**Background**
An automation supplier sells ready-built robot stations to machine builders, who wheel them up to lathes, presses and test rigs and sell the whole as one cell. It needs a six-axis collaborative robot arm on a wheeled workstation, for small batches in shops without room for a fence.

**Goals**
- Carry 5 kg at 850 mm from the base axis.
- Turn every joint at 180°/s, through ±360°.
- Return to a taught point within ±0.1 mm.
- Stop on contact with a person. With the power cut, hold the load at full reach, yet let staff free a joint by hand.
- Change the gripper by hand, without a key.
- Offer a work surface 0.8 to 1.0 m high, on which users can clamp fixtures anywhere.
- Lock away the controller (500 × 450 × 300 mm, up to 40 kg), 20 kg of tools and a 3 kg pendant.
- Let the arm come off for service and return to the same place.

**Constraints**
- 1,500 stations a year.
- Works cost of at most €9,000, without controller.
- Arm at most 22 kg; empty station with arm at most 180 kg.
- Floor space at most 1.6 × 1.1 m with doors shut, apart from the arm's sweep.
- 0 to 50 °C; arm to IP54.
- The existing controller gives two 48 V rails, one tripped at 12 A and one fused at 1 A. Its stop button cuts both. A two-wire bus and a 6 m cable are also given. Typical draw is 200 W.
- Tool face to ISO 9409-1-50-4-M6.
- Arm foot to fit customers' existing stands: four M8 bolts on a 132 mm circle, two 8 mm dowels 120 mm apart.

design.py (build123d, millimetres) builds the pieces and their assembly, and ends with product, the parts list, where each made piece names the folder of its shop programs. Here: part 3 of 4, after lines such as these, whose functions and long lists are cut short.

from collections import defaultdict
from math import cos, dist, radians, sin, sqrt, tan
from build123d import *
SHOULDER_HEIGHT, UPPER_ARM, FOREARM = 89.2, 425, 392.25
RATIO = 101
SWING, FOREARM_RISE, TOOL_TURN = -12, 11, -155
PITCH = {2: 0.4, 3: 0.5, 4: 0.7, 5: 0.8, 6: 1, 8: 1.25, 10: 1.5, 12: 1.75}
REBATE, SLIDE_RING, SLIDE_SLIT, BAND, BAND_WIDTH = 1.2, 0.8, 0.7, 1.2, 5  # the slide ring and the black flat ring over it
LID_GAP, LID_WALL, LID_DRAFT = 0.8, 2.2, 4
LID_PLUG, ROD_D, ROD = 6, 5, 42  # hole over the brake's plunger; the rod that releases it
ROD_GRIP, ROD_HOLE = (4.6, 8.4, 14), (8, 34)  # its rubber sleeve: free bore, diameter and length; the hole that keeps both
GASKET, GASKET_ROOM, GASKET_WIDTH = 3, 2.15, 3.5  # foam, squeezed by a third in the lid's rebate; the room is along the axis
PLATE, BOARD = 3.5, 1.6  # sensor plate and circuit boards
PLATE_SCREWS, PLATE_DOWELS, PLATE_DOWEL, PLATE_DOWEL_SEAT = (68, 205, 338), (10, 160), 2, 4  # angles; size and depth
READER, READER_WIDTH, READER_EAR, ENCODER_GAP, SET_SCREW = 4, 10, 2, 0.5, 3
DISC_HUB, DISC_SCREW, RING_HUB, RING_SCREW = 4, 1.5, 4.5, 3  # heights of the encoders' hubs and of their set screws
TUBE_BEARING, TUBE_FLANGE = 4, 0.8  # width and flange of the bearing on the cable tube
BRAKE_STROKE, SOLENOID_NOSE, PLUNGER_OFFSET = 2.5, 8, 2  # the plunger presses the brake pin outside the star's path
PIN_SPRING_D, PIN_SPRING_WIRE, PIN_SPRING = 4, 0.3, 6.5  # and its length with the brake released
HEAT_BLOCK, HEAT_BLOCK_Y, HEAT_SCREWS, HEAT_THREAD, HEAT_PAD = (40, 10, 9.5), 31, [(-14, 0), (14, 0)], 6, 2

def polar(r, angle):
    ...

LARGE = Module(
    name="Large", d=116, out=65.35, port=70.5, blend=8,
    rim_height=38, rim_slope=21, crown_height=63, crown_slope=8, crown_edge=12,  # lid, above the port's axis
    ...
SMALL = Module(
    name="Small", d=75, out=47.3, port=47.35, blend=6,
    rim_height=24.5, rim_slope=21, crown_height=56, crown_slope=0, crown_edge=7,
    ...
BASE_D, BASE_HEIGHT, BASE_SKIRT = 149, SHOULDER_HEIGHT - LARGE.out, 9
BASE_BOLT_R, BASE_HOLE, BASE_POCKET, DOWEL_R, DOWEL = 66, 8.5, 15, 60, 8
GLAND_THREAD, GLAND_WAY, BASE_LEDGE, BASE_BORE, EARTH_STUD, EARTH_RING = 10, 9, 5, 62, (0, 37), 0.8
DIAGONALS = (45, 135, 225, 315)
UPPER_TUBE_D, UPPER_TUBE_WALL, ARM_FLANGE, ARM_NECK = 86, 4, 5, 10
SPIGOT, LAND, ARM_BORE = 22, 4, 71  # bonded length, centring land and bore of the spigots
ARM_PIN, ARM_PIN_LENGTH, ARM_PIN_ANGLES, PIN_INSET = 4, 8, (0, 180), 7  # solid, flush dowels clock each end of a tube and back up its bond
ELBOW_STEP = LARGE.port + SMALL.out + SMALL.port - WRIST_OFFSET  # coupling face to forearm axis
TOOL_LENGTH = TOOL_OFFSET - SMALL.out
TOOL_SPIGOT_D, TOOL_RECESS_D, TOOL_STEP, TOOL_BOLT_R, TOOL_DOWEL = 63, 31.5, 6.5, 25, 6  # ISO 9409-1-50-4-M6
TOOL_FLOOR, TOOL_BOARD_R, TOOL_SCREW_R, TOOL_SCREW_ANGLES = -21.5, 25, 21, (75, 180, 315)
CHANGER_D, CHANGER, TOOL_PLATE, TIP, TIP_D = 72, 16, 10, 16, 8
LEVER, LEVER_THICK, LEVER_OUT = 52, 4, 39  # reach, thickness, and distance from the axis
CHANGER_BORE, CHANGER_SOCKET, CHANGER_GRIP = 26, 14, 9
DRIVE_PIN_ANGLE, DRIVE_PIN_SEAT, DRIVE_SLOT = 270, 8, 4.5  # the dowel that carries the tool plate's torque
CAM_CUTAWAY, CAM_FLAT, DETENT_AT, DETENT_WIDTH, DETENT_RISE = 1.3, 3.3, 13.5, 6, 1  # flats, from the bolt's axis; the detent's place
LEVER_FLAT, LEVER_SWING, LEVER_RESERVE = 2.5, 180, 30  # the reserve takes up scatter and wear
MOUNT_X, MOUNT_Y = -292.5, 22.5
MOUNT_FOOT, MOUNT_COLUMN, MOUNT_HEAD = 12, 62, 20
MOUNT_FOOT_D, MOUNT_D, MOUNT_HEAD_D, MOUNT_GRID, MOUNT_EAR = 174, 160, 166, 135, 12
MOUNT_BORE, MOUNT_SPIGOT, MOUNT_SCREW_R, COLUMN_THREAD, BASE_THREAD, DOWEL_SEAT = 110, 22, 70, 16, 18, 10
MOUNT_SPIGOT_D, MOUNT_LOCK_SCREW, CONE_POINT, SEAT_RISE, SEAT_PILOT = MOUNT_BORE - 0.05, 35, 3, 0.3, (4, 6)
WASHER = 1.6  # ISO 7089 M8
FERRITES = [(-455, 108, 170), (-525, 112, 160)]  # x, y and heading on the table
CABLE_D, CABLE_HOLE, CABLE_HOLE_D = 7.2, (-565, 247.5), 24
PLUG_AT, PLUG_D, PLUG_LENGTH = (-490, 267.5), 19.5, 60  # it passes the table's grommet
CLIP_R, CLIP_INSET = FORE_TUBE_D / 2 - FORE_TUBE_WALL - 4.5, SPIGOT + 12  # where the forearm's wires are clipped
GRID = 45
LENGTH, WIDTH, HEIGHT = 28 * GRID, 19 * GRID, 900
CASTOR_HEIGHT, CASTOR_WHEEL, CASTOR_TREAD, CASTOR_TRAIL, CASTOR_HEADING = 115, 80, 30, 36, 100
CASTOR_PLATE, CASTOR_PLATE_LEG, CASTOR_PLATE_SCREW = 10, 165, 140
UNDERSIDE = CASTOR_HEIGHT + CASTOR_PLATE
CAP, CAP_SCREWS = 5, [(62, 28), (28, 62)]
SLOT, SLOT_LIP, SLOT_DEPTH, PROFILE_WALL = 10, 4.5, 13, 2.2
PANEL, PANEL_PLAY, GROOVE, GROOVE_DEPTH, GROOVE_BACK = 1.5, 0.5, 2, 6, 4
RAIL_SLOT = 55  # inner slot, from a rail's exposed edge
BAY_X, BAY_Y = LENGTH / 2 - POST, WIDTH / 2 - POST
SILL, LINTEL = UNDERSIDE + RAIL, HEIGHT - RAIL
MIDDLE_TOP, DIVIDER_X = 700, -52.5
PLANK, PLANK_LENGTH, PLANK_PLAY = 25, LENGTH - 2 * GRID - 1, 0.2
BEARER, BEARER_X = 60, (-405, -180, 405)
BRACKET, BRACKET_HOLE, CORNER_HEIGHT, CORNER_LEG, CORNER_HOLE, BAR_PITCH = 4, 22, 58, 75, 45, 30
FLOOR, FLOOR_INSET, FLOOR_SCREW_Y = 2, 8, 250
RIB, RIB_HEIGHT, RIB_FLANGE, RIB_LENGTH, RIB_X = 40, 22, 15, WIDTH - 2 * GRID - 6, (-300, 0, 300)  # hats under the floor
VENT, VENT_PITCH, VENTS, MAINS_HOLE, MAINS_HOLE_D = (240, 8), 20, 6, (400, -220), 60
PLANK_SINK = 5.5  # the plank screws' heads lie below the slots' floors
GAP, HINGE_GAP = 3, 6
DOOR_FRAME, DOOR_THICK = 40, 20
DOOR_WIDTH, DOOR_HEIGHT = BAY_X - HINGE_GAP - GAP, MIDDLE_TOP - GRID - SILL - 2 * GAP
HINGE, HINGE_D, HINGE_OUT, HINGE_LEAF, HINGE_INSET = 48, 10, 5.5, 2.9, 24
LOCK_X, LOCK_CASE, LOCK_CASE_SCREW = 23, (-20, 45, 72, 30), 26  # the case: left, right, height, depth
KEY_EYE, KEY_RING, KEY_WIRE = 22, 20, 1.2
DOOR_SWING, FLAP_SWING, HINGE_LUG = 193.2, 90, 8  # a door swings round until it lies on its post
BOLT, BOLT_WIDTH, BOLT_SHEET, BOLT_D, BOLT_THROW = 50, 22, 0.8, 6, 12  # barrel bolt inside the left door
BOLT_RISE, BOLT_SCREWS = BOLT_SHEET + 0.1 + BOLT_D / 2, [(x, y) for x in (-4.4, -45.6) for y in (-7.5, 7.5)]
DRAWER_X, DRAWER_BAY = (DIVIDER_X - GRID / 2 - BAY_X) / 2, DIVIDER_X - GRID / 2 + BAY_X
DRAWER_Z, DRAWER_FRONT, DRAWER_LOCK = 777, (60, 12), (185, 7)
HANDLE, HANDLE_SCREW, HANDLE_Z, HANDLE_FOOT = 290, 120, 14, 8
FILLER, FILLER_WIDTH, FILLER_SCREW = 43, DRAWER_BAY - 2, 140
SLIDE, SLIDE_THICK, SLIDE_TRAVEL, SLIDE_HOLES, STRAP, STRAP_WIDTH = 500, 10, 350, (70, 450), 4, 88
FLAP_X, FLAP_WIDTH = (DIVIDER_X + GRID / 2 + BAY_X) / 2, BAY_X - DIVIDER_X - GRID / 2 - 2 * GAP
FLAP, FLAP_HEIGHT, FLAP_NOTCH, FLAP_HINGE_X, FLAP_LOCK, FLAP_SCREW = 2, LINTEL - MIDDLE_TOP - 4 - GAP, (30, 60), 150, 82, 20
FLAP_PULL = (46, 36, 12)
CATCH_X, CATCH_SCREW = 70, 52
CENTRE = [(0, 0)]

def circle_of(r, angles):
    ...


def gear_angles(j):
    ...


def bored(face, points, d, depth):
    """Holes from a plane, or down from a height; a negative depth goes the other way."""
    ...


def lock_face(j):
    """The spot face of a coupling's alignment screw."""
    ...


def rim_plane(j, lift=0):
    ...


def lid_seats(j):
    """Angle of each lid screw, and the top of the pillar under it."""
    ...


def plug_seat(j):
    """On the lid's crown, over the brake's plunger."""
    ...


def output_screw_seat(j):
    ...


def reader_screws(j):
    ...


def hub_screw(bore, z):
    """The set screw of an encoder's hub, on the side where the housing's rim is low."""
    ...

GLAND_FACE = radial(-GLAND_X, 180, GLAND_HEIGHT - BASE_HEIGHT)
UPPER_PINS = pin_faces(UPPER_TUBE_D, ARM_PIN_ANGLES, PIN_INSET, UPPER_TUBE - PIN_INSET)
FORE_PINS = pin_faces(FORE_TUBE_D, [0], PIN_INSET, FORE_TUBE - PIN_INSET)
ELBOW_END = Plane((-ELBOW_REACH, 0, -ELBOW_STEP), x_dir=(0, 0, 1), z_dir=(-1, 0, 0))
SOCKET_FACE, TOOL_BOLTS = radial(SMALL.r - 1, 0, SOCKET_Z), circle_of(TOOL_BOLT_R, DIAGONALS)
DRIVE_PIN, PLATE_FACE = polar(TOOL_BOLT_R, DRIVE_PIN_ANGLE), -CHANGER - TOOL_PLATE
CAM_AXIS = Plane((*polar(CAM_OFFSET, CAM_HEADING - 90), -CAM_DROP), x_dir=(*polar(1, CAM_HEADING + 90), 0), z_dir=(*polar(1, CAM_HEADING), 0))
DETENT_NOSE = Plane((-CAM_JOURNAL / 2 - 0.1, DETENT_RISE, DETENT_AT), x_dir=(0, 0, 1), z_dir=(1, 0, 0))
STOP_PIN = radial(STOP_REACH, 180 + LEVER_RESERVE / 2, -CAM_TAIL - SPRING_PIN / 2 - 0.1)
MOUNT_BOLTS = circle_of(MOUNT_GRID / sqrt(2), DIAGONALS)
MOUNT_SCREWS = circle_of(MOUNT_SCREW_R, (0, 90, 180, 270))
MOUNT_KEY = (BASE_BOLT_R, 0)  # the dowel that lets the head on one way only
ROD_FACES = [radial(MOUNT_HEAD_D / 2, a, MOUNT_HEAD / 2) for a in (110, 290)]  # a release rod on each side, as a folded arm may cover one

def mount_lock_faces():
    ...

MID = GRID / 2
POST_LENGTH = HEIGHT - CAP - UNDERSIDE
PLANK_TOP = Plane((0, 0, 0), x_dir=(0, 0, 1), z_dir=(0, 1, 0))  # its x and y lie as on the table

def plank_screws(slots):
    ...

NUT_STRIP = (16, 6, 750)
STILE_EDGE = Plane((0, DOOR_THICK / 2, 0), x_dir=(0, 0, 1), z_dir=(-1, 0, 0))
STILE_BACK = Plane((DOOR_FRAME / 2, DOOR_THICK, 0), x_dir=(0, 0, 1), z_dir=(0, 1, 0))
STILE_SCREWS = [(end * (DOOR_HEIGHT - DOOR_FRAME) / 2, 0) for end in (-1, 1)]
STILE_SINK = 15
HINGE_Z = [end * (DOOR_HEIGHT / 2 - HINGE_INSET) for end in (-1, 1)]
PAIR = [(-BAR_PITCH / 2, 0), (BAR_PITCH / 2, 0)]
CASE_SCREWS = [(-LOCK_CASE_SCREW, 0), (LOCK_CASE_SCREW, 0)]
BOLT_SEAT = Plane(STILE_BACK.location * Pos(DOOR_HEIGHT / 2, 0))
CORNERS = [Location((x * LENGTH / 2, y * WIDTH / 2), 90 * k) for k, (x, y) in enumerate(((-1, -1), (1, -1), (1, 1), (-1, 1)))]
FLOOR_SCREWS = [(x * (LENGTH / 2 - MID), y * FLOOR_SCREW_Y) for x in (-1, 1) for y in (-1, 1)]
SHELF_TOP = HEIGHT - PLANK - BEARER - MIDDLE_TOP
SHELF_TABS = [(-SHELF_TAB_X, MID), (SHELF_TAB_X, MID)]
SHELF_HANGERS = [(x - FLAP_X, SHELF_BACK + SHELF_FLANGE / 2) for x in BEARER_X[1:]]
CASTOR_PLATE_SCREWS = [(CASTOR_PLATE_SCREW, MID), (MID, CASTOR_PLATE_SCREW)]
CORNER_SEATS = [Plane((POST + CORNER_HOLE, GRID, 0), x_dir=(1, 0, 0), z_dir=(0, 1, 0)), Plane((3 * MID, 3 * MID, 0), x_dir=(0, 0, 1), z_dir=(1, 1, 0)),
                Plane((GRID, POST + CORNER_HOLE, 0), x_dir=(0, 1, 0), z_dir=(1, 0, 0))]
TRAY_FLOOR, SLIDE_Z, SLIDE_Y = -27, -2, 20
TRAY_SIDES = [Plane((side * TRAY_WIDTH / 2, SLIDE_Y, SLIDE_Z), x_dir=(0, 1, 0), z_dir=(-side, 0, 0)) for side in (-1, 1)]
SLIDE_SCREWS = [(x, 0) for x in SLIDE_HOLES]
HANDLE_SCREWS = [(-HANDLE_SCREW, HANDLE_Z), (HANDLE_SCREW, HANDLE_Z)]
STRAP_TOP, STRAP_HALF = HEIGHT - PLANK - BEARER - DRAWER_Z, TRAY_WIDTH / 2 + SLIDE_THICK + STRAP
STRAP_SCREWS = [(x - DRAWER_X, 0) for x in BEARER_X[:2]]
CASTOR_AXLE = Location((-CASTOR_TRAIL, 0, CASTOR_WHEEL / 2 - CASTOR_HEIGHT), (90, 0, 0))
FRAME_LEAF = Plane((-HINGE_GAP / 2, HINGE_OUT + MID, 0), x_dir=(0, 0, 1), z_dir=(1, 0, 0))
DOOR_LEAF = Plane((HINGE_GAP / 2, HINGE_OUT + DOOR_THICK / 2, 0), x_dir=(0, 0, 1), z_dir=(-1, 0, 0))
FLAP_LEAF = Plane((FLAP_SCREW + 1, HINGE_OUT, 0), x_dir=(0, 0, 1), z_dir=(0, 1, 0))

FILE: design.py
def make_slide_runner():
    side = [(13.9, -5.5), (13.9, -2.1), (10.5, -2.1), (10.5, 0)]
    with BuildPart() as rail:
        with BuildSketch(Plane.YZ):
            Polygon(*side, *[(-y, z) for y, z in side[::-1]], align=None)
        extrude(amount=SLIDE - 2)
        bored(0, SLIDE_SCREWS, 4, 5.5)
    return rail.part


# ---------------------------------------------------------------- where each copy sits, and when it is fitted

PLACES, BODIES = defaultdict(list), defaultdict(list, frame=[])
ORDER, JOINS, JOINTS, STOPS, COUPLES, FOLLOWERS, SPRINGS, DRIVES = ([] for _ in range(8))
X, Y, Z = Vector(1, 0, 0), Vector(0, 1, 0), Vector(0, 0, 1)


def axis_of(place):
    return Plane(place).z_dir


def lifted(place, z):
    return place * Pos(0, 0, z)


def copy_of(piece, body, place):
    PLACES[piece].append(place)
    BODIES[body].append(f"{piece}-{len(PLACES[piece])}")
    return BODIES[body][-1]


def step(steps, names, way=None, **more):
    """way runs from the copies' place to where they start: one move, or a list of moves."""
    route = {"path": way} if isinstance(way, list) else {"from": way.normalized(), "travel": round(way.length)} if way else {}
    steps.append({"put": names, **route, **more})


def put(steps, piece, body, place, way=None, **more):
    step(steps, [name := copy_of(piece, body, place)], way, **more)
    return name


def screws(steps, piece, body, face, points=CENTRE, travel=25, then=()):
    out = axis_of(face) * travel
    step(steps, [copy_of(piece, body, face * Pos(*p)) for p in points], [out, *then] if then else out)


def group(steps, name, inner, way=None, **more):
    steps.append({"group": name, "steps": inner})
    step(steps, ["@" + name], way, **more)


def joint(name, on, moves, place, kind="hinge", **more):
    JOINTS.append({"name": name, "type": kind, "on": on, "moves": moves, "at": place.position, "axis": axis_of(place), **more})


OVER = Rot(180, 0, 0)
SLOTTED = {}


def member(piece, place, length, way=Z * 900, start=0):
    """A profile; its slot nuts are slid in from its ends before it is fitted."""
    steps = []
    name = put(steps, piece, "frame", place)
    SLOTTED[name] = steps, lifted(place, start + length / 2), length
    group(ORDER, name + " with nuts", steps, way if ORDER else None)
    return name


def slot_nut(piece, profile_name, face):
    steps, middle, length = SLOTTED[profile_name]
    along = (face.position - middle.position).dot(axis_of(middle))
    travel = length / 2 - abs(along) + (NUT_STRIP[2] / 2 if piece == "Nut strip" else 0) + 30
    put(steps, piece, "frame", lifted(face, -SLOT_LIP), axis_of(middle) * (travel if along >= 0 else -travel))
    steps[1:] = sorted(steps[1:], key=lambda s: -s["travel"])


def angle_bracket(origin, along, up, under, behind, then=(Y * 100, Z * 300)):
    place = Plane(origin, x_dir=along, z_dir=up).location
    put(ORDER, "Angle bracket", "frame", place, [(along + up) * 25, *then])
    for name, face in ((under, place * Pos(BRACKET_HOLE, 0)), (behind, place * Location((0, 0, BRACKET_HOLE), (0, 90, 0)))):
        slot_nut("Slot nut M8", name, face)
        screws(ORDER, "Bracket screw", "frame", lifted(face, BRACKET), travel=18, then=[(along + up) * 20, *then])


def rails(upper):
    names = []
    for k, (piece, half, out) in enumerate([("Long rail", BAY_X, WIDTH / 2), ("End rail", BAY_Y, LENGTH / 2)] * 2):
        way = -1 if upper else 1
        names.append(member(piece, Rot(0, 0, 90 * k) * Plane((-way * half, -out, HEIGHT if upper else UNDERSIDE), x_dir=Y, z_dir=X * way).location, 2 * half))
    return names


def corner_brackets(z, ring, posts):
    for k, corner in enumerate(CORNERS):
        place = lifted(corner, z)
        put(ORDER, "Corner bracket", "frame", place, axis_of(place * CORNER_SEATS[1].location) * 80)
        for name, seat in zip((ring[k], posts[k], ring[k - 1]), CORNER_SEATS):
            slot_nut("Slot bar M8", name, place * seat.location)
            screws(ORDER, "Bracket screw", "frame", lifted(place * seat.location, BRACKET), PAIR)


def fit_castor(k, ring):
    place, name = lifted(CORNERS[k], CASTOR_HEIGHT), f"castor {k + 1}"
    put(ORDER, "Castor plate", "frame", place, Z * -30)
    for rail, point, turn in zip((ring[k], ring[k - 1]), CASTOR_PLATE_SCREWS, (0, 90)):
        face = place * Location(point, turn) * OVER
        slot_nut("Slot nut M8", rail, lifted(face, -CASTOR_PLATE))
        screws(ORDER, "Castor plate screw", "frame", face)
    swivel = Location((place * Pos(GRID, GRID)).position, (0, 0, CASTOR_HEADING))
    stem, fork, wheel = (copy_of("Castor stem", "frame", swivel), copy_of("Castor fork", name + " fork", swivel),
                         copy_of("Castor wheel", name + " wheel", swivel * CASTOR_AXLE))
    step(ORDER, [stem, fork, wheel], Z * -50)
    joint(name + " swivel", "frame", name + " fork", swivel, holds_by=[stem, fork])
    joint(name + " wheel", name + " fork", name + " wheel", swivel * CASTOR_AXLE, holds_by=[fork, wheel])


def fit_lock(steps, size, body, face, grip, then=()):
    name, out = body + " lock", axis_of(face) * 70
    barrel = put(steps, f"{size} lock barrel", body, face, out)
    put(steps, f"{size} lock nut", body, lifted(face, -grip), [-out, *then])
    plug = put(steps, f"{size} lock plug", name, face, [-out, *then])  # it comes in its barrel, and only the cam is screwed on from behind
    upright = Plane(face.position, x_dir=Z, z_dir=out).location
    bunch, sag = body + " keys", KEY_RING / 2 + 1.5
    keys = [copy_of(f"{size} lock key", bunch, upright)]
    if body != "drawer":
        keys += [copy_of("Key ring", bunch, upright * Pos(-sag, 0, KEY_EYE)),
                 copy_of("Spare key", bunch, upright * Location((-2 * sag - KEY_EYE, 0, KEY_EYE), (0, 90, 0)))]
        JOINS.extend([keys[1], key, "linked"] for key in keys[::2])
    step(steps, keys, out)
    joint(name, body, name, face, range=[0, 90], holds_by=[barrel, plug])
    joint(bunch, name, bunch, face, "slide", range=[0, 20], loose=True)


def fit_frame_leaf(hinge, profile_name):
    leaf = put(ORDER, "Frame leaf", "frame", hinge, Y * -50)
    slot_nut("Slot bar M4", profile_name, hinge * FRAME_LEAF.location)
    screws(ORDER, "Hinge screw", "frame", lifted(hinge * FRAME_LEAF.location, HINGE_LEAF), PAIR, 15)
    return leaf


def hang(body, steps, hinges, stop, profile_name, swing, catch, after):
    frame_leaves = [fit_frame_leaf(hinge, profile_name) for hinge in hinges]
    group(ORDER, body, steps, Y * -120, turn={"at": hinges[0].position, "axis": -axis_of(hinges[0]), "angle": 80})
    for hinge, leaf in zip(hinges, frame_leaves):
        upright = hinge * OVER if axis_of(hinge).Z < -0.5 else hinge
        JOINS.append([put(ORDER, "Hinge pin", "frame", upright, axis_of(upright) * 60), leaf, "press"])
    joint(body, "frame", body, hinges[0] * OVER, range=[0, swing], holds_by=catch, after=after)
    STOPS.extend([{"joint": body, "at": 0, "between": catch}, {"joint": body, "at": swing, "between": [stop, profile_name]}])


def fit_door(side, post):
    body, steps = "left door" if side < 0 else "right door", []
    seat = Pos(side * CATCH_X, DOOR_THICK + 1.5 - WIDTH / 2, SILL + FLOOR)
    catch = put(ORDER, "Catch", "frame", seat, Z * 30)
    under = Pos(side * CATCH_X, CATCH_SCREW - WIDTH / 2, SILL)
    screws(ORDER, "Catch screw", "frame", lifted(under, FLOOR + 1.5), PAIR)
    screws(ORDER, "Catch nut", "frame", under * OVER, PAIR)
    door = Plane((side * (BAY_X - HINGE_GAP), -WIDTH / 2, SILL + GAP + DOOR_HEIGHT / 2), x_dir=X * -side, z_dir=Z * -side).location
    stiles = [door, door * Pos(DOOR_WIDTH, 0) * Rot(0, 180, 0)]
    put(steps, "Door stile", body, door)
    put(steps, "Door panel", body, door * Pos(DOOR_WIDTH / 2, GROOVE_BACK + PANEL / 2) * Rot(90, 0, 0), X * -side * 20)
    bars = [put(steps, "Door rail", body, stile * Pos(DOOR_FRAME, 0, DOOR_HEIGHT / 2) * Rot(0, 90, 0), axis_of(stile) * 50) for stile in stiles]
    put(steps, "Bolt stile" if side < 0 else "Lock stile", body, stiles[1], X * -side * 20)
    for stile in stiles:
        screws(steps, "Door screw", body, lifted(stile * STILE_EDGE.location, -STILE_SINK), STILE_SCREWS, 60)
    strike = put(steps, "Strike plate", body, lifted(seat, 2.5), Y * 10)
    JOINS.append([strike, bars[side < 0], "glue"])
    hinges = [door * Pos(-HINGE_GAP / 2, -HINGE_OUT, z) for z in HINGE_Z]
    for hinge in hinges:
        put(steps, "Door leaf", body, hinge, X * side * 20)
        screws(steps, "Hinge screw", body, lifted(hinge * DOOR_LEAF.location, HINGE_LEAF), PAIR, 15)
    case = Pos(LOCK_X, -WIDTH / 2, door.position.Z)
    if side > 0:
        put(steps, "Lock case", body, case, Y * -20)
        screws(steps, "Lock case screw", body, stiles[1] * STILE_BACK.location, CASE_SCREWS, 35)
    first = {"right door lock": 90, **({"right door": 90, "door bolt": BOLT_THROW} if side < 0 else {})}
    hang(body, steps, hinges, bars[0], post, DOOR_SWING, [catch, strike], first)
    if side > 0:
        fit_lock(ORDER, "Long", body, case * Plane((0, -LOCK_CASE[3], 0), x_dir=-X, z_dir=-Y).location, LOCK_CASE[3] + DOOR_THICK, [Y * 50, Z * 600])
    else:  # the left door is bolted to the floor, and the right one locked to the left
        face = stiles[1] * BOLT_SEAT.location
        step(ORDER, bolt := [copy_of("Door bolt plate", body, face), copy_of("Door bolt", "door bolt", face)], [Z * 15, Y * 50])
        screws(ORDER, "Door bolt screw", body, lifted(face, BOLT_SHEET), BOLT_SCREWS)
        joint("door bolt", body, "door bolt", Pos(lifted(face, BOLT_RISE).position), "slide", range=[0, BOLT_THROW], holds_by=bolt)


def fit_flap(middle):
    seat = Plane((FLAP_X + FLAP_HINGE_X, FLAP - WIDTH / 2, LINTEL), x_dir=-X, z_dir=-Z).location
    catch = copy_of("Flap catch", "frame", seat)
    steps, leaves, flap = [], [], Plane((FLAP_X, FLAP - WIDTH / 2, MIDDLE_TOP + 4), x_dir=X, z_dir=-Y).location
    plate = put(steps, "Flap", "flap", flap)
    hinges = [Plane((FLAP_X + side * FLAP_HINGE_X, -WIDTH / 2 - HINGE_OUT, MIDDLE_TOP + HINGE_GAP / 2), x_dir=Z, z_dir=-X).location for side in (-1, 1)]
    for hinge in hinges:
        leaves.append(put(steps, "Flap leaf", "flap", hinge, Y * -20))
        screws(steps, "Sheet screw", "flap", lifted(hinge * FLAP_LEAF.location, FLAP), PAIR)
    hang("flap", steps, hinges, leaves[0], middle, FLAP_SWING, [catch, plate], {"flap lock": 90})
    put(ORDER, "Flap pull", "flap", flap * Pos(0, FLAP_LOCK, FLAP), Y * -20)
    fit_lock(ORDER, "Short", "flap", flap * Pos(0, FLAP_LOCK, FLAP + FLAP_PULL[2]) * Rot(0, 0, 90), FLAP + FLAP_PULL[2], [Z * 300])
    return catch, seat * Pos(0, MID - FLAP)


def fit_drawer():
    steps, place = [], Pos(DRAWER_X, -WIDTH / 2, DRAWER_Z)
    put(steps, "Drawer tray", "drawer", place)
    put(steps, "Drawer front", "drawer", place, Y * -20)
    put(steps, "Drawer handle", "drawer", place * Plane((0, -DRAWER_FRONT[1], HANDLE_Z), x_dir=Y, z_dir=X).location, Y * -20)
    screws(steps, "Handle screw", "drawer", place * Plane((0, PANEL, 0), x_dir=-X, z_dir=Y).location, HANDLE_SCREWS)
    fit_lock(steps, "Short", "drawer", place * Plane((DRAWER_LOCK[0], -DRAWER_FRONT[1], DRAWER_LOCK[1]), x_dir=Z, z_dir=-Y).location, DRAWER_FRONT[1])
    sides = [place * side.location for side in TRAY_SIDES]
    for side in sides:
        slide = [copy_of("Slide channel", "frame", side), copy_of("Slide runner", "drawer", side)]
        step(steps, slide, axis_of(side) * -20)
        screws(steps, "Sheet screw", "drawer", lifted(side, PANEL), SLIDE_SCREWS)
    straps = [place * Pos(0, SLIDE_Y + y) for y in SLIDE_HOLES]
    step(steps, [copy_of("Drawer strap", "frame", strap) for strap in straps], Z * 60)
    for side in sides:
        screws(steps, "Strap screw", "frame", lifted(side, -SLIDE_THICK - STRAP) * OVER, SLIDE_SCREWS)
    group(ORDER, "drawer", steps, Z * 200)
    joint("drawer", "frame", "drawer", Plane(sides[0].position, z_dir=-Y).location, "slide", range=[0, SLIDE_TRAVEL], holds_by=slide, after={"drawer lock": 90})
    return [lifted(strap, STRAP_TOP) for strap in straps]


def fit_top(ring, straps, shelf):
    """Bearers and planks; gives the planks from front to back."""
    half, low = WIDTH / 2 - GRID, HEIGHT - PLANK - BEARER
    for k, x in enumerate(BEARER_X):
        inward = 1 if x < 0 else -1
        bearer = member("Bearer", Plane((x, inward * half, low), x_dir=X * inward, z_dir=Y * -inward).location, 2 * half, Z * 120)
        slot_nut("Nut strip", bearer, Location((x, 0, low + BEARER), (0, 0, 90)))
        for side, rail in ((-1, ring[0]), (1, ring[2])):
            angle_bracket((x + inward * MID, side * half, HEIGHT - RAIL_SLOT), X * inward, Y * -side, rail, bearer, [Z * 150])
        for strap in straps if k < len(STRAP_SCREWS) else ():
            face = strap * Location(STRAP_SCREWS[k], 90) * OVER
            slot_nut("Slot nut M8", bearer, face)
            screws(ORDER, "Bracket screw", "frame", lifted(face, STRAP), travel=18, then=[Y * (STRAP_WIDTH / 2 + 12), X * (60 - 120 * k), Z * 200])
        if k:
            face = shelf * Location((*SHELF_HANGERS[k - 1], SHELF_TOP), (0, 0, 90)) * OVER
            slot_nut("Slot nut M5", bearer, face)
            screws(ORDER, "Panel screw", "frame", lifted(face, PANEL), travel=18, then=[Y * 30, X * 45 * inward, Z * 200])
    lying = PLANK_TOP.location.inverse()
    kinds = [("Edge plank", -8, 180), *[("Top plank", k, 0) for k in (-6, -3, 0, 3)], ("Cable plank", 6, 0), ("Edge plank", 8, 0)]
    planks = [member(piece, Location((0, k * GRID, HEIGHT), (0, 0, turn)) * lying, PLANK_LENGTH, Z * 50, -PLANK_LENGTH / 2) for piece, k, turn in kinds]
    screws(ORDER, "Plank screw", "frame", Pos(0, 0, HEIGHT - SLOT_DEPTH - PLANK_SINK),
           [(x, k * GRID + y) for piece, k, _ in kinds for x, y in plank_screws(1 if piece == "Edge plank" else 3)], 40)
    return planks


def build_workstation():
    front, middle_z = MID - WIDTH / 2, (SILL + LINTEL) / 2
    lower = rails(False)
    posts = [member("Corner post", lifted(corner, UNDERSIDE), POST_LENGTH, Z * 120) for corner in CORNERS]
    corner_brackets(UNDERSIDE + RAIL_SLOT, lower, posts)
    for k in range(4):
        fit_castor(k, lower)
    for piece, turn, out in (("End panel", 90, LENGTH / 2), ("Rear panel", 180, WIDTH / 2), ("End panel", 270, LENGTH / 2)):
        put(ORDER, piece, "frame", Rot(0, 0, turn) * Pos(0, GROOVE_BACK + PANEL / 2 - out, middle_z - PANEL_PLAY / 2) * Rot(90, 0, 0), Z * 720)
    JOINS.append([put(ORDER, "Mains grommet", "frame", PLACES["Rear panel"][0] * Pos(*MAINS_HOLE, PANEL), Y * 20), "Rear panel-1", "snap"])
    floor = put(steps := [], "Floor panel", "frame", Pos(0, 0, SILL))
    JOINS.extend([put(steps, "Floor rib", "frame", Pos(x, 0, SILL), Z * -30), floor, "weld"] for x in RIB_X)
    group(ORDER, "floor", steps, Z * 720)
    for x, y in FLOOR_SCREWS:
        slot_nut("Slot nut M5", lower[1 if x > 0 else 3], Location((x, y, SILL), (0, 0, 90)))
    screws(ORDER, "Panel screw", "frame", Pos(0, 0, SILL + FLOOR), FLOOR_SCREWS)
    JOINS.append([put(ORDER, "Controller plug", "frame", Location((*PLUG_AT, SILL + FLOOR + PLUG_D / 2), (0, 90, 0)), Z * 720), floor, "rests"])
    middle = member("Middle rail", Plane((-BAY_X, -WIDTH / 2, MIDDLE_TOP - GRID), x_dir=Y, z_dir=X).location, 2 * BAY_X, Y * -60)
    divider = member("Divider", Plane((DIVIDER_X + MID, -WIDTH / 2, MIDDLE_TOP), x_dir=Y, z_dir=Z).location, LINTEL - MIDDLE_TOP, Y * -60)
    for x, along, upright in ((-BAY_X, X, posts[0]), (BAY_X, -X, posts[1]), (DIVIDER_X - MID, -X, divider)):
        angle_bracket((x, front, MIDDLE_TOP), along, Z, middle, upright)
    put(ORDER, "Filler panel", "frame", Pos(DRAWER_X, -WIDTH / 2, MIDDLE_TOP), Y * -50)
    for x in (DRAWER_X - FILLER_SCREW, DRAWER_X + FILLER_SCREW):
        slot_nut("Slot nut M5", middle, Pos(x, front, MIDDLE_TOP))
        screws(ORDER, "Panel screw", "frame", Pos(x, front, MIDDLE_TOP + PANEL))
    fit_door(-1, posts[0])
    fit_door(1, posts[1])
    catch, catch_face = fit_flap(middle)
    straps = fit_drawer()
    shelf = Pos(FLAP_X, -WIDTH / 2, MIDDLE_TOP)
    put(ORDER, "Pendant shelf", "frame", shelf, Z * 220)
    for point in SHELF_TABS:
        slot_nut("Slot nut M5", middle, shelf * Pos(*point))
    screws(ORDER, "Panel screw", "frame", lifted(shelf, PANEL), SHELF_TABS)
    upper = rails(True)
    corner_brackets(HEIGHT - RAIL_SLOT, upper, posts)
    angle_bracket((DIVIDER_X + MID, front, LINTEL), X, -Z, upper[0], divider)
    step(ORDER, [catch], Y * 60)
    slot_nut("Slot bar M4", upper[0], catch_face)
    screws(ORDER, "Strap screw", "frame", lifted(catch_face, 1.5), PAIR, 15)
    for corner in CORNERS:
        put(ORDER, "Post cap", "frame", lifted(corner, HEIGHT - CAP), Z * 20)
        screws(ORDER, "Post cap screw", "frame", lifted(corner, HEIGHT), CAP_SCREWS)
    return fit_top(upper, straps, shelf)


def build_mount(planks):
    foot, steps = Pos(MOUNT_X, MOUNT_Y, HEIGHT), []
    column = lifted(foot, MOUNT_FOOT)
    head = lifted(column, MOUNT_COLUMN)
    post = put(steps, "Mount column", "frame", column)
    JOINS.append([put(steps, "Base dowel", "frame", head * Pos(*MOUNT_KEY, -DOWEL_SEAT), Z * 20), post, "press"])
    put(steps, "Mount foot", "frame", foot, Z * -20)
    screws(steps, "Column screw", "frame", foot * OVER, MOUNT_SCREWS, 30)
    group(ORDER, "mount", steps, Z * 30)
    for x, y in MOUNT_BOLTS:
        slot_nut("Slot nut M8", planks[4 if y > 0 else 3], foot * Pos(x, y))
    screws(ORDER, "Mount washer", "frame", column, MOUNT_BOLTS)
    screws(ORDER, "Mount foot screw", "frame", lifted(column, WASHER), MOUNT_BOLTS, 30)
    name = put(ORDER, "Mount head", "frame", head, Z * 40)
    proud = MOUNT_LOCK_SCREW - CONE_POINT + SEAT_RISE - (MOUNT_D - MOUNT_SPIGOT_D) / 2
    for face in mount_lock_faces():
        screws(ORDER, "Mount locking screw", "frame", lifted(column * face.location, proud), travel=35)
    for point in circle_of(DOWEL_R, (90, 270)):
        JOINS.append([put(ORDER, "Base dowel", "frame", head * Pos(*point, MOUNT_HEAD - DOWEL_SEAT), Z * 20), name, "press"])
    JOINS.append([put(ORDER, "Table grommet", "frame", Pos(*CABLE_HOLE, HEIGHT), Z * 40), planks[5], "snap"])
    return lifted(head, MOUNT_HEAD + BASE_HEIGHT)


MODULES = {}

def build_module(name, j, case, case_body, output, output_body, housing_moves):
    """One joint module; case and output are the places of its housing and of its output flange."""
    steps, rotor_steps, flange_steps, plate_steps = [], [], [], []
    rotor_body, pin_body, plunger_body = name + " rotor", name + " brake pin", name + " brake plunger"
    up = axis_of(case) * (j.out + j.r + 20)
    bodies = {"case": (case_body, case), "output": (output_body, output), "rotor": (rotor_body, case), "star": (name + " brake star", case),
              "pin": (pin_body, case), "plunger": (plunger_body, case)}

    def part(piece, on, z=0, shift=Pos()):
        return copy_of(f"{j.name} {piece}", bodies[on][0], lifted(bodies[on][1] * shift, z))

    def fit(where, piece, on, z=0, way=None, shift=Pos()):
        step(where, [made := part(piece, on, z, shift)], way)
        return made

    housing = fit(steps, "housing", "case")
    pin_seat = Pos(*j.brake_at, j.deck - j.bush)
    pressed = [fit(steps, "brake bush", "case", 0, up, pin_seat)]
    pressed += [put(steps, "Plate dowel", case_body, case * Pos(*p, j.deck - PLATE_DOWEL_SEAT), up) for p in circle_of(j.fixing_r, PLATE_DOWELS)]
    stator = fit(steps, "stator", "case", 0, -up)
    shaft = fit(rotor_steps, "motor shaft", "rotor")
    rotor = fit(rotor_steps, "rotor", "rotor", j.stack_z, up)
    for z, way in ((j.front_bearing, -up), (j.rear_wall, up)):
        step(rotor_steps, rings := [part("bearing inner ring", "rotor", z), part("bearing outer ring", "case", z)], way)
        JOINS.append([rings[0], shaft, "press"])
    group(steps, rotor_body, rotor_steps, -up)
    # The reducer pulls the shaft toward the lid, where the rear bearing lies on its lip; the spring outweighs its thrust the other way.
    fit(steps, "preload spring", "case", j.front_lip, -up)
    fit(steps, "adapter plate", "case", 0, -up)
    fit(steps, "adapter O-ring", "case", j.adapter_z + 0.4 * j.cord, -up)
    cam, spline = part("wave generator", "rotor"), part("circular spline", "output")
    step(steps, [part("flexspline", "case"), part("output bearing outer ring", "case"), part("output bearing inner ring", "output"),
                 part("output lip seal", "case", j.race_z), spline, cam], -up)
    screws(steps, f"{j.name} gear screw", case_body, lifted(case, j.race_z) * OVER, circle_of(j.gear_r, gear_angles(j)), 50)

    flange = fit(flange_steps, "output flange", "output")
    seal = fit(flange_steps, "shaft seal", "output", j.recess - j.seal_width, up)
    tube = fit(flange_steps, "cable tube", "output", j.tube_z, up)  # the bond cures with the top bearing in place
    fit(flange_steps, "flange O-ring", "output", j.spline_z - 0.4 * j.cord, up)
    lower_bush = fit(flange_steps, "wire grommet", "output", j.pilot, -up, OVER)
    group(steps, name + " flange", flange_steps, -up)
    screws(steps, f"{j.name} output screw", output_body, lifted(output, output_screw_seat(j)) * OVER, circle_of(j.output_r, gear_angles(j)), 40)

    brake = Rot(0, 0, j.brake_angle)
    clutch = [fit(steps, piece, "star" if piece == "brake star" else "rotor", z, up, brake) for piece, z in (
        ("locking ring", j.lower_clip), ("friction washer", j.star_z - 0.5), ("brake star", j.star_z), ("friction washer", j.star_z + j.star),
        ("brake spring", j.spring_z), ("locking ring", j.upper_clip))]
    spring = put(steps, "Brake pin spring", case_body, case * pin_seat, up)
    pin = fit(steps, "brake pin", "pin", 0, up, pin_seat)
    fit(steps, "encoder disc", "rotor", j.disc_z, up)
    screws(steps, "Hub screw", rotor_body, case * hub_screw(j.nose_d, j.disc_z + DISC_SCREW).location, travel=j.r)

    fit(plate_steps, "sensor plate", "case")
    if j is LARGE:
        seat = case * Pos(0, HEAT_BLOCK_Y, j.plate_top)
        block = put(plate_steps, "Heat block", case_body, seat, up)
        screws(plate_steps, "Heat block screw", case_body, lifted(seat, -PLATE) * OVER, HEAT_SCREWS)
        JOINS.append([put(plate_steps, "Heat pad", case_body, lifted(seat, HEAT_BLOCK[2]), up), block, "glue"])
    solenoid_seat = Pos(*j.solenoid_at, j.plate_top)
    step(plate_steps, solenoid := [part("brake solenoid", "case", 0, solenoid_seat), part("brake plunger", "plunger", 0, solenoid_seat)], up)
    group(steps, name + " sensor plate", plate_steps, up)
    screws(steps, "Plate screw", case_body, lifted(case, j.plate_top), circle_of(j.fixing_r, PLATE_SCREWS), 60)
    reader = fit(steps, "encoder reader", "case", 0, up)
    screws(steps, "Board screw", case_body, lifted(case, j.plate_top + READER_EAR), reader_screws(j), 50)
    step(steps, [part(f"tube bearing {ring} ring", on, j.ring_z - TUBE_BEARING) for ring, on in (("inner", "output"), ("outer", "case"))], up)
    as_case = output.inverse() * case
    fit(steps, "absolute encoder ring", "output", j.ring_z, up, as_case)
    screws(steps, "Hub screw", output_body, case * hub_screw(j.tube_d, j.ring_z + RING_SCREW).location, travel=j.r)
    screws(steps, "Middle pillar", case_body, lifted(case, j.plate_top), circle_of(j.pillar_r, j.pillar_angles), 60)
    board = fit(steps, "drive board", "case", j.board_z, up)
    bushes = [put(steps, "Elbow board bush" if name == "elbow" else f"{j.name} board bush", case_body, lifted(case, j.board_top), up),
              fit(steps, "board bush", "case", j.board_top, up, Pos(*j.edge_bush))]
    step(steps, [copy_of(pillar, case_body, case * Pos(*polar(j.pillar_r, a), j.board_top)) for a, pillar in j.pillar_angles.items()], up)

    JOINS.extend([[stator, housing, "glue"], [rotor, shaft, "glue"], [cam, shaft, "press"], [seal, flange, "press"], [tube, flange, "glue"],
                  [lower_bush, tube, "press"], *[[piece, housing, "press"] for piece in pressed], *[[bush, board, "snap"] for bush in bushes]])
    # The range is the module's own, without hard stops. The controller is set to stop the elbow at 140 degrees from straight, as links meet
    # at about 160, and the shoulder where the upper arm lies level.
    joint(name, *((output_body, case_body) if housing_moves else (case_body, output_body)), case, range=[-360, 360])
    joint(rotor_body, case_body, rotor_body, lifted(case, j.stack_z))
    joint(name + " brake slip", rotor_body, name + " brake star", lifted(case, j.star_z), holds_by=[clutch[3], clutch[2]])
    # With the solenoid off, its spring lifts the pin between the star's arms, and the star slips until the shaft stands.
    joint(plunger_body, case_body, plunger_body, case * solenoid_seat, "slide", range=[0, BRAKE_STROKE], holds_by=solenoid)
    joint(pin_body, case_body, pin_body, case * pin_seat, "slide", range=[0, BRAKE_STROKE])
    FOLLOWERS.append({"joint": pin_body, "between": [pin, solenoid[1]], "toward": 1})
    SPRINGS.append({"copy": spring, "from": [case_body, (case * pin_seat).position], "to": [pin_body, lifted(case * pin_seat, PIN_SPRING).position]})
    COUPLES.append({"follows": rotor_body, "drive": name, "ratio": -RATIO if housing_moves else RATIO, "between": [cam, spline], "unit": True})
    DRIVES.append({"joint": name, "by": [stator, rotor], "rated": j.rated, "peak": j.peak, "speed": 180, "brake": True})
    MODULES[name] = {"j": j, "place": case, "body": case_body, "board": board, "stator": stator, "reader": reader, "solenoid": solenoid[0],
                     "tube bush": bushes[0], "port bush": bushes[1]}
    return steps


def coupling_screws(steps, j, body, face):
    screws(steps, f"{j.name} coupling screw", body, lifted(face, j.flange), circle_of(j.coupling_r, j.coupling_angles))


def couple(name, steps, j, face, body, ring_body, flange_comes):
    """The group passes the screw heads and twists home; the alignment screw and the two rings follow."""
    way = 1 if flange_comes else -1
    group(ORDER, name, steps, axis_of(face) * 30 * way, turn={"at": face.position, "axis": axis_of(face), "angle": -way * j.twist})
    screws(ORDER, "Alignment screw", body, face * lock_face(j).location, travel=20)
    band = put(ORDER, f"{j.name} slide ring", ring_body, lifted(face, REBATE + 0.2), in_place="opened")
    JOINS.append([put(ORDER, f"{j.name} flat ring", ring_body, lifted(face, j.rebate_end - BAND_WIDTH), in_place="threaded"), band, "press"])


def cross_pins(steps, piece, body, host, place, faces):
    JOINS.extend([put(steps, piece, body, seat, axis_of(seat) * 20), host, "press"] for seat in (place * face.location for face in faces))


def build_changer(face):
    steps, cam = [], face * CAM_AXIS.location
    out, nose, pressed = axis_of(cam) * 80, cam * DETENT_NOSE.location, 1 + CAM_FLAT + DETENT_NOSE.origin.X
    body = put(steps, "Changer body", "tool", face)
    JOINS.append([put(steps, "Tool dowel", "tool", face * Pos(*DRIVE_PIN, DRIVE_PIN_SEAT - CHANGER) * OVER, Z * -20), body, "press"])
    group(ORDER, "changer", steps, Z * -20)
    screws(ORDER, "Changer screw", "tool", lifted(face, -CHANGER_GRIP) * OVER, TOOL_BOLTS, 35)

    plate = put(steps := [], "Tool plate", "tool plate", face)
    put(steps, "Teaching tip", "tool plate", lifted(face, PLATE_FACE), Z * -20)
    screws(steps, "Tip screw", "tool plate", lifted(face, CHANGER_SOCKET - CHANGER))
    group(ORDER, "tool plate", steps, Z * -30)

    bolt = put(ORDER, "Cam bolt", "changer lever", cam, out)
    cross_pins(ORDER, "Spring pin", "changer lever", bolt, cam, [STOP_PIN])
    stop = BODIES["changer lever"][-1]
    put(ORDER, "Changer lever", "changer lever", lifted(cam, LEVER_OUT), out)
    put(ORDER, "Lever washer", "changer lever", lifted(cam, LEVER_OUT + LEVER_THICK), out)
    put(ORDER, "Lever screw", "changer lever", lifted(cam, LEVER_OUT + LEVER_THICK + 0.8), out)
    ball = copy_of("Detent ball", "changer detent", lifted(nose, -pressed))
    step(ORDER, [copy_of("Detent body", "tool", nose), ball], axis_of(nose) * -25)

    # The cam wedges at 0, short of its stop. With the lever open the tool plate drops into the user's hand.
    joint("changer lever", "tool", "changer lever", cam, range=[-LEVER_RESERVE, LEVER_SWING], holds_by=[ball, bolt])
    joint("changer detent", "tool", "changer detent", nose * OVER, "slide", range=[-pressed, 1 - pressed])
    joint("tool plate", "tool", "tool plate", face * OVER, "slide", range=[0, 25], comes_out=True, holds_by=[bolt, plate], after={"changer lever": LEVER_SWING})
    FOLLOWERS.append({"joint": "changer detent", "between": [ball, bolt], "toward": -1})
    STOPS.extend([*[{"joint": "changer lever", "at": end, "between": [stop, body]} for end in (-LEVER_RESERVE, LEVER_SWING)],
                  {"joint": "tool plate", "at": 0, "between": [plate, body]}])


def build_arm(base):
    large_port, small_port = LARGE.port_face.location, SMALL.port_face.location
    first = base * Rot(0, 0, 90 + SWING)
    second = first * large_port
    third = second * Pos(UPPER_ARM, 0) * Rot(0, 0, 180)
    elbow = third * Rot(0, 0, 90 - FOREARM_RISE)
    fourth = elbow * Pos(-FOREARM, 0, SMALL.out - ELBOW_STEP) * OVER
    fourth_output = fourth * Rot(0, 0, -FOREARM_RISE)
    fifth = fourth_output * small_port.inverse()
    fifth_output = fifth * Rot(0, 0, 90)
    sixth = fifth_output * small_port.inverse()
    tool = sixth * Rot(0, 0, TOOL_TURN)

    put(ORDER, "Base bracket", "frame", base, Z * 30)
    screws(ORDER, "Base screw", "frame", lifted(base, BASE_SKIRT - BASE_HEIGHT), circle_of(BASE_BOLT_R, DIAGONALS), 40)
    screws(ORDER, "Cable gland", "frame", base * GLAND_FACE.location)
    screws(ORDER, "Earth screw", "frame", lifted(base, BASE_LEDGE + EARTH_RING - BASE_HEIGHT), [EARTH_STUD], 30)
    for x, y, heading in FERRITES:  # they lie on the table, but are clipped round the cable once it is laid
        JOINS.append([put(ORDER, "Ferrite", "frame", Location((x, y, HEIGHT + 15), (0, 0, heading)), Z * 20), "Top plank-4", "rests"])
    coupling_screws(ORDER, LARGE, "frame", base)
    couple("base joint", build_module("base", LARGE, first, "shoulder link", base, "frame", True), LARGE, base, "frame", "shoulder link", True)
    coupling_screws(ORDER, LARGE, "shoulder link", second)
    couple("shoulder joint", build_module("shoulder", LARGE, second, "upper arm", second, "shoulder link", True), LARGE, second, "shoulder link", "upper arm", True)

    steps, ends = [], [second * large_port, third * large_port]
    tube = put(steps, "Upper arm tube", "upper arm", lifted(ends[0], ARM_NECK))
    JOINS.extend([put(steps, "Upper arm flange", "upper arm", end, axis_of(end) * -40), tube, "glue"] for end in ends)
    cross_pins(steps, "Arm dowel", "upper arm", tube, lifted(ends[0], ARM_NECK), [face.offset(-ARM_PIN_LENGTH) for face in UPPER_PINS])
    elbow_steps = build_module("elbow", LARGE, third, "upper arm", elbow, "forearm", False)
    for name, inner, end in (("upper arm", steps, ends[0]), ("elbow joint", elbow_steps, ends[1])):
        group(ORDER, name, inner, Z * 30)
        for point in circle_of(LARGE.coupling_r, LARGE.coupling_angles):
            screws(ORDER, "Upper arm screw", "upper arm", lifted(end, ARM_FLANGE), [point], then=[(end * Pos(*point)).position - end.position])
        screws(ORDER, "Alignment screw", "upper arm", end * lock_face(LARGE).location, travel=20)

    steps, end = [], fourth * small_port
    tube = put(steps, "Forearm tube", "forearm", elbow * ELBOW_END.location)
    JOINS.append([put(steps, "Cable clip", "forearm", lifted(elbow * ELBOW_END.location, CLIP_INSET), axis_of(end) * 50), tube, "glue"])
    casting = put(steps, "Elbow counterpart", "forearm", elbow, axis_of(end) * 40)
    JOINS.extend([[tube, casting, "glue"], [put(steps, "Forearm flange", "forearm", end, axis_of(end) * -40), tube, "glue"]])
    cross_pins(steps, "Arm dowel", "forearm", tube, elbow * ELBOW_END.location, [face.offset(-ARM_PIN_LENGTH) for face in FORE_PINS])
    coupling_screws(steps, LARGE, "forearm", elbow)
    couple("forearm", steps, LARGE, elbow, "forearm", "upper arm", False)
    for name, case, body, output, next_body, ring_body in (("wrist 1", fourth, "forearm", fourth_output, "wrist 1 link", "forearm"),
                                                           ("wrist 2", fifth, "wrist 1 link", fifth_output, "wrist 2 link", "forearm"),
                                                           ("wrist 3", sixth, "wrist 2 link", tool, "tool", "wrist 1 link")):
        steps = build_module(name, SMALL, case, body, output, next_body, False)
        coupling_screws(steps, SMALL, body, case * small_port)
        couple(name + " joint", steps, SMALL, case * small_port, body, ring_body, False)

    steps, socket = [], tool * SOCKET_FACE.location
    flange = put(steps, "Tool flange", "tool", tool)
    put(steps, "Tool board", "tool", lifted(tool, TOOL_FLOOR), Z * 30)
    screws(steps, "Board screw", "tool", lifted(tool, TOOL_FLOOR + BOARD), circle_of(TOOL_SCREW_R, TOOL_SCREW_ANGLES), 30)
    screws(steps, "Tool socket", "tool", socket)
    screws(steps, "Tool socket cap", "tool", socket)
    coupling_screws(steps, SMALL, "tool", tool)
    couple("tool flange", steps, SMALL, tool, "tool", "wrist 2 link", False)

    for name, module in MODULES.items():
        j, case, body, steps = module["j"], module["place"], module["body"], []
        lid = put(steps, f"{j.name} lid", body, case)
        gasket = put(steps, f"{j.name} lid gasket", body, case * rim_plane(j, GASKET_ROOM).offset(-GASKET).location, axis_of(case) * -60)
        JOINS.append([gasket, lid, "glue"])
        seat = case * plug_seat(j).location
        JOINS.append([put(steps, "Lid plug", body, seat, axis_of(seat) * 20), lid, "snap"])
        group(ORDER, name + " lid", steps, axis_of(case) * 60)
        step(ORDER, [copy_of("Lid screw", body, case * Pos(*polar(j.pillar_r, a), z + LID_WALL)) for a, z in lid_seats(j)], axis_of(case) * 25)

    face = lifted(tool, -TOOL_LENGTH)
    JOINS.append([put(ORDER, "Tool dowel", "tool", face * Pos(TOOL_BOLT_R, 0, -6), Z * -20), flange, "press"])
    build_changer(face)
    for k, side in enumerate(ROD_FACES, 1):
        steps, seat = [], PLACES["Mount head"][0] * side.location
        end = lifted(seat, 1 - ROD_HOLE[1])
        rod = put(steps, "Release rod", "frame", end)
        grip = put(steps, "Rod grip", "frame", lifted(end, ROD - ROD_GRIP[2]), axis_of(seat) * 30)
        JOINS.extend([[grip, rod, "press"], [grip, "Mount head-1", "press"]])
        group(ORDER, f"release rod {k}", steps, axis_of(seat) * 60)
    return elbow, tool


BASE_PLACE = build_mount(build_workstation())
ELBOW_PLACE, TOOL_PLACE = build_arm(BASE_PLACE)



FREE = {"Large motor": 46, "Large brake": 50, "Large encoder": 45, "Large J1": 35, "Large J2": 38,  # free lengths
        "Small motor": 62, "Small brake": 36, "Small encoder": 35, "Small J1": 35, "Small J2": 34,
        "Table": 880, "Ferrites": 71, "Mount": 175, "Jacket": 25, "Base cable": 125, "Earth": 57, "Base link": 175, "Shoulder link": 190,
        "Upper arm link": 105, "Upper arm tube": 245, "Elbow": 245, "Forearm tube": 250, "Forearm link": 45, "Wrist link": 146, "Tool link": 146, "Tool socket": 18}


def spot(place, *point):
    return (place * Pos(*point)).position


def heading(place, *direction):
    return spot(place, *direction) - place.position


def socket_of(name, ref, **more):
    return {"board": MODULES[name]["board"], "ref": ref, **more}


def tube_way(name):
    """Down the cable tube, where the wires take up the joint's turn."""
    j, place = MODULES[name]["j"], MODULES[name]["place"]
    return [spot(place, 0, 0, z) for z in (j.out, j.tube_z + 2)]


def port_way(name):
    """In at the port and up beside the sensor plate."""
    j, place = MODULES[name]["j"], MODULES[name]["place"]
    return [spot(place, j.board_r + 5, 0, j.plate_top - 3)]


def strain_relief(name, ref):
    """From a plug in a short bow to the bush in its own board that grips the wires: no twist or pull reaches the contacts."""
    module = MODULES[name]
    j, place = module["j"], module["place"]
    bush, at = ("tube bush", (0, 0)) if ref == "J1" else ("port bush", j.edge_bush)
    x, y, rise = {"Large J1": (-6, 0, 11), "Large J2": (31, -5, 12), "Small J1": (-7, 0, 18), "Small J2": (17.5, 0, 18)}[f"{j.name} {ref}"]
    hold = {"by": module[bush], "at": spot(place, *at, j.board_top - BOARD / 2), "along": heading(place, 0, 0, 1)}
    return hold, [FREE[f"{j.name} {ref}"], spot(place, x, y, j.board_top + rise)]


# Net, size and colour, and share of the supply current of each pin. The two bus wires are twisted together, the others lie loose.
BUS_A, BUS_B, RUN = ("BUS_A", "AWG26 orange", 0), ("BUS_B", "AWG26 white", 0), ("RUN", "AWG26 violet", 0)
ARM_PINS = {**{pin: ("+48V", "AWG22 red", 1 / 3) for pin in (1, 2, 3)}, 4: RUN, 5: BUS_A, **{pin: ("GND", "AWG22 black", 1 / 3) for pin in (6, 7, 8)}, 10: BUS_B}
WRIST_PINS = {1: ("+48V", "AWG24 red", 1), 2: ("GND", "AWG24 black", 1), 3: BUS_A, 4: BUS_B, 5: RUN}
TOOL_PINS = {pin: wire for pin, wire in WRIST_PINS.items() if wire is not RUN}
ELBOW_PINS = {1: 9, 2: 8, 3: 5, 4: 10, 5: 4}  # where the wrist's wires leave the elbow's board; pin 9 lies behind its fuse


def link_wires(pins, amps, a="a", b="b"):
    return [[net, f"{a}.{pin}", f"{b}.{pin}", size + " silicone", round(share * amps, 2) or (0.35 if net == "RUN" else 0.06)] for pin, (net, size, share) in pins.items()]


def link(name, after, first, second, way, wires, holds={}):
    """first and second are a module, its plug, and more words for that end; way leads from the one's bush to the other's."""
    (hold_a, bow_a), (hold_b, bow_b) = strain_relief(*first[:2]), strain_relief(*second[:2])
    runs = [["a", *bow_a, "bush a", *way, "bush b", *bow_b, "b"]]
    if holds:  # the stretch in an arm's tube is bundled
        start, end = (k for k, stop in enumerate(runs[0]) if isinstance(stop, str) and stop in holds)
        runs = [runs[0][:start + 1], {"via": runs[0][start:end + 1], "cover": "ties"}, runs[0][end:]]
    return {"name": name, "after": after, "ends": {end: socket_of(module, ref, **more) for end, (module, ref, more) in zip("ab", (first, second))},
            "holds": {"bush a": hold_a, **holds, "bush b": hold_b}, "runs": runs, "wires": wires}


THREADED = {"fitted_in_place": True}


def pigtail(name, module, neighbour, coupled, length, wires):
    """It is threaded through its module's tube on the bench, and plugged to the neighbour's board once the two are coupled."""
    return link(name, MODULES[module]["port bush"], (module, "J1", THREADED), (neighbour, "J2", {"after": coupled}),
                [length, *tube_way(module), *port_way(neighbour)], wires)


def end_pigtail(name, module, after, far_end, way, wires):
    hold, bow = strain_relief(module, "J1")
    return {"name": name, "after": after, "ends": {"a": socket_of(module, "J1", **THREADED), "b": far_end},
            "holds": {"bush a": hold}, "runs": [["a", *bow, "bush a", FREE[name], *tube_way(module), *way, "b"]], "wires": wires}


def module_leads(name):
    """Motor, brake and encoder come with their leads."""
    module = MODULES[name]
    j, place = module["j"], module["place"]
    edge, bow = j.board_r - j.board_r / 16, j.board_top + 13
    leads = {
        "motor": ("stator", "J3", (0, j.winding_d / 2 - 1, j.winding_top), (0, 0, 1), (-1, 0, 0),
                  [(0, j.winding_d / 2 + 4, j.deck - 2), (0, edge, j.board_z)] + ([] if j is LARGE else [(0, 22, bow + 3)]),
                  {"U": "yellow", "V": "blue", "W": "brown"}, *(("AWG16", "PTFE", 11.5) if j is LARGE else ("AWG24", "silicone", 1.6))),
        "brake": ("solenoid", "J4", (j.solenoid_at[0] - 6, j.solenoid_at[1], j.plate_top + 4), (-1, 0, 0), (0, 1, 0),
                  [(*polar(j.board_r - 1, j.brake_notch), j.board_z), (*polar(j.board_r - 5, j.brake_notch), bow - 2)],
                  {"RUN": "red", "BRAKE": "blue"}, "AWG28", "PTFE", 0.13),
        "encoder": ("reader", "J5", (0, reader_screws(j)[0][1] - 3, j.plate_top + 3), (0, -1, 0), (1, 0, 0),
                    [(0, -edge, j.board_z), (0, 5 - edge, bow - 1)],
                    {"+5V": "red", "GND": "black", "ENC_A": "white", "ENC_B": "green", "ABS_CLK": "yellow", "ABS_DATA": "grey"}, "AWG30", "PTFE", 0.07)}
    return [{"name": f"{name.capitalize()} {kind} leads", "after": module["board"],
             "ends": {"unit": {"on": module[unit], "by": "lead", "at": spot(place, *at), "out": heading(place, *out), "row": heading(place, *row)},
                      "drive": socket_of(name, ref, fitted_in_place=kind == "motor")},
             "runs": [{"via": ["unit", FREE[f"{j.name} {kind}"], *[spot(place, *p) for p in way], "drive"], "dressed": kind == "motor"}],
             "wires": [[net, f"unit.{pin}", f"drive.{pin}", f"{gauge} {colour} {jacket}", amps] for pin, (net, colour) in enumerate(colours.items(), 1)]}
            for kind, (unit, ref, at, out, row, way, colours, gauge, jacket, amps) in leads.items()]


BASE_PLUG = {"by": "Micro-Fit 2x5", "at": spot(BASE_PLACE, 0, 0, -45), "row": Y, "after": "@base joint"}


def base_cable():
    """From the controller up through the table, two ferrites and the gland, to a plug pair under the base joint."""
    gland, inward = BASE_PLACE * GLAND_FACE.location, -axis_of(BASE_PLACE * GLAND_FACE.location)
    holds = {f"ferrite {k}": {"by": f"Ferrite-{k}", "at": place.position, "along": heading(place, -1, 0, 0)} for k, place in enumerate(PLACES["Ferrite"], 1)}
    wires = link_wires({pin: (net, f"{0.5 if share else 0.25} mm2 {size.split()[1]}", share) for pin, (net, size, share) in ARM_PINS.items()}, 4, "jacket", "plug")
    x, y = CABLE_HOLE  # the cable is 6 m long; the spare turns that lie in the cupboard are left out
    return {"name": "Base cable", "after": "Ferrite-2",
            "ends": {"controller": {"on": "Controller plug-1", "by": "mould", "at": PLACES["Controller plug"][0].position, "out": -X},
                     "jacket": {"by": "strip", "at": spot(gland, 0, 0, -20), "along": inward},
                     "plug": {**BASE_PLUG, **THREADED, "out": -Z, "mates": "Base link.b"},
                     "earth": {"on": "Earth screw-1", "by": "ring M4", "at": spot(BASE_PLACE, *EARTH_STUD, BASE_LEDGE - BASE_HEIGHT), "out": -Y, "row": Z}},
            "holds": {**holds, "gland": {"by": "Cable gland-1", "at": spot(gland, 0, 0, 5), "along": inward}},
            "runs": [["controller", FREE["Table"], (x, y + 20, SILL + 90), (x, y + 20, LINTEL - 30), (x, y, HEIGHT - 12), (x - 8, y - 45, HEIGHT + 20), (x - 18, y - 85, HEIGHT + 16),
                      "ferrite 2", FREE["Ferrites"], "ferrite 1", FREE["Mount"], "gland", FREE["Jacket"], "jacket"],
                     ["jacket", FREE["Base cable"], spot(BASE_PLACE, -27, 0, -45), spot(BASE_PLACE, -14, 0, -80), "plug"], ["jacket", FREE["Earth"], "earth"]],
            "cables": [{"kind": "6x0.5+3x0.25 screened robot cable, white", "finish": "#e6e4d2 plastic", "d": CABLE_D, "from": "controller", "to": "jacket",
                        "cores": [[net, str(pin), str(pin), f"{size.split()[2]} {size.split()[0]} mm2", amps] for pin, (net, _, _, size, amps) in zip(ARM_PINS, wires)]}],
            "wires": [*wires, ["SCREEN", "jacket.11", "earth.1", "1 mm2 pink"]]}


def tapes(*seats):
    return {f"tape {k}": {"by": "tape", "on": name, "at": spot(place, 0, r, z), "along": axis_of(place)} for k, (name, place, r, z) in enumerate(seats, 1)}


UPPER_TAPES = tapes(*[(f"Upper arm flange-{k}", place * Rot(0, 0, 90), ARM_BORE / 2 - 3.1, 20) for k, place in enumerate(PLACES["Upper arm flange"], 1)])
FORE_HOLDS = {"clip": {"by": "Cable clip-1", "at": spot(PLACES["Cable clip"][0], 0, CLIP_R, 0), "along": axis_of(PLACES["Cable clip"][0]), "after": "Cable clip-1"},
              **tapes(("Forearm flange-1", PLACES["Forearm flange"][0] * Rot(0, 0, -90), SMALL.pilot_d / 2 - 5, 6))}
HARNESSES = [
    *[harness for name in MODULES for harness in module_leads(name)],
    base_cable(),
    end_pigtail("Base link", "base", MODULES["base"]["port bush"], {**BASE_PLUG, "out": Z, "mates": "Base cable.plug"}, [], link_wires(ARM_PINS, 4)),
    pigtail("Shoulder link", "shoulder", "base", "@shoulder joint", FREE["Shoulder link"], link_wires(ARM_PINS, 3.5)),
    link("Upper arm link", "Upper arm flange-2", ("shoulder", "J2", {"after": "@upper arm"}), ("elbow", "J2", {"after": "@elbow joint"}),
         [FREE["Upper arm link"], *port_way("shoulder"), "tape 1", FREE["Upper arm tube"], "tape 2", FREE["Upper arm link"], *port_way("elbow")],
         link_wires(ARM_PINS, 2.5), UPPER_TAPES),
    # It is taped into the open forearm, and its free end goes straight up the elbow's tube as the two are coupled.
    link("Forearm link", "Forearm flange-1", ("elbow", "J1", {**THREADED, "after": "@forearm"}), ("wrist 1", "J2", {"after": "@wrist 1 joint"}),
         [FREE["Elbow"], *tube_way("elbow"), spot(ELBOW_PLACE, -22, 0, -58), "clip", FREE["Forearm tube"], "tape 1", FREE["Forearm link"], *port_way("wrist 1")],
         [["WRIST>+48V" if pin == 1 else net, f"a.{ELBOW_PINS[pin]}", *rest] for pin, (net, _, *rest) in zip(WRIST_PINS, link_wires(WRIST_PINS, 1.5))], FORE_HOLDS),
    pigtail("Wrist 1 link", "wrist 1", "wrist 2", "@wrist 2 joint", FREE["Wrist link"], link_wires(WRIST_PINS, 1.2)),
    pigtail("Wrist 2 link", "wrist 2", "wrist 3", "@wrist 3 joint", FREE["Wrist link"], link_wires(WRIST_PINS, 0.8)),
    end_pigtail("Tool link", "wrist 3", "@tool flange", {"board": "Tool board-1", "ref": "J1", "after": "Tool board-1"}, [], link_wires(TOOL_PINS, 0.4)),
    {"name": "Tool socket leads", "after": "Tool socket-1",
     "ends": {"socket": {"on": "Tool socket-1", "by": "lead", "at": spot(PLACES["Tool socket"][0], 0, 0, -9), "out": heading(TOOL_PLACE, -1, 0, 0), "row": heading(TOOL_PLACE, 0, 1, 0)},
              "board": {"board": "Tool board-1", "ref": "J2", "fitted_in_place": True}},
     "runs": [["socket", FREE["Tool socket"], "board"]],
     "wires": [[net, f"socket.{pin}", f"board.{pin}", f"AWG28 {colour} PTFE", 0.6 if pin > 4 else 0.01] for pin, (net, colour) in enumerate(
         {"AIN2": "white", "AIN3": "brown", "IN1": "green", "IN0": "yellow", "+24V": "grey", "OUT1": "pink", "OUT0": "blue", "GND": "red"}.items(), 1)]},
]


# ---------------------------------------------------------------- pieces

GREY, BLUE, WHITE, BRIGHT, BLACK = "#7f8083 paint", "#a9d3ee plastic", "#ecedea paint", "anodised aluminium", "black anodised"
CAST, BAR, EXTRUDED, SHEET = "aluminium A356", "aluminium 6061-T6", "aluminium 6063-T6", "steel DC01"


def made(material, finish, *names, **more):
    return {name: {"folder": name.lower().replace(" ", "_"), "material": material, "finish": finish, **more} for name in names}


def bought(name, material, finish, grams, *threads, **more):
    return {"bought": name, "material": material, "finish": finish, "grams": grams, **({"threads": list(threads)} if threads else {}), **more}


def threads(m, face, points, depth, male=False, pitch=None):
    plane = face if isinstance(face, Plane) else Plane.XY.offset(face)
    return [{"male": male, "d": m, "pitch": pitch or PITCH[m], "from": plane.from_local_coords((*p, 0)), "to": plane.from_local_coords((*p, -depth))} for p in points]


def board_bush(j, bundle):
    return bought(f"slit strain relief bush, hole {j.board_hole}, wall {BOARD}, cable {bundle}", "rubber NBR", "black rubber", j.board_hole / 25)
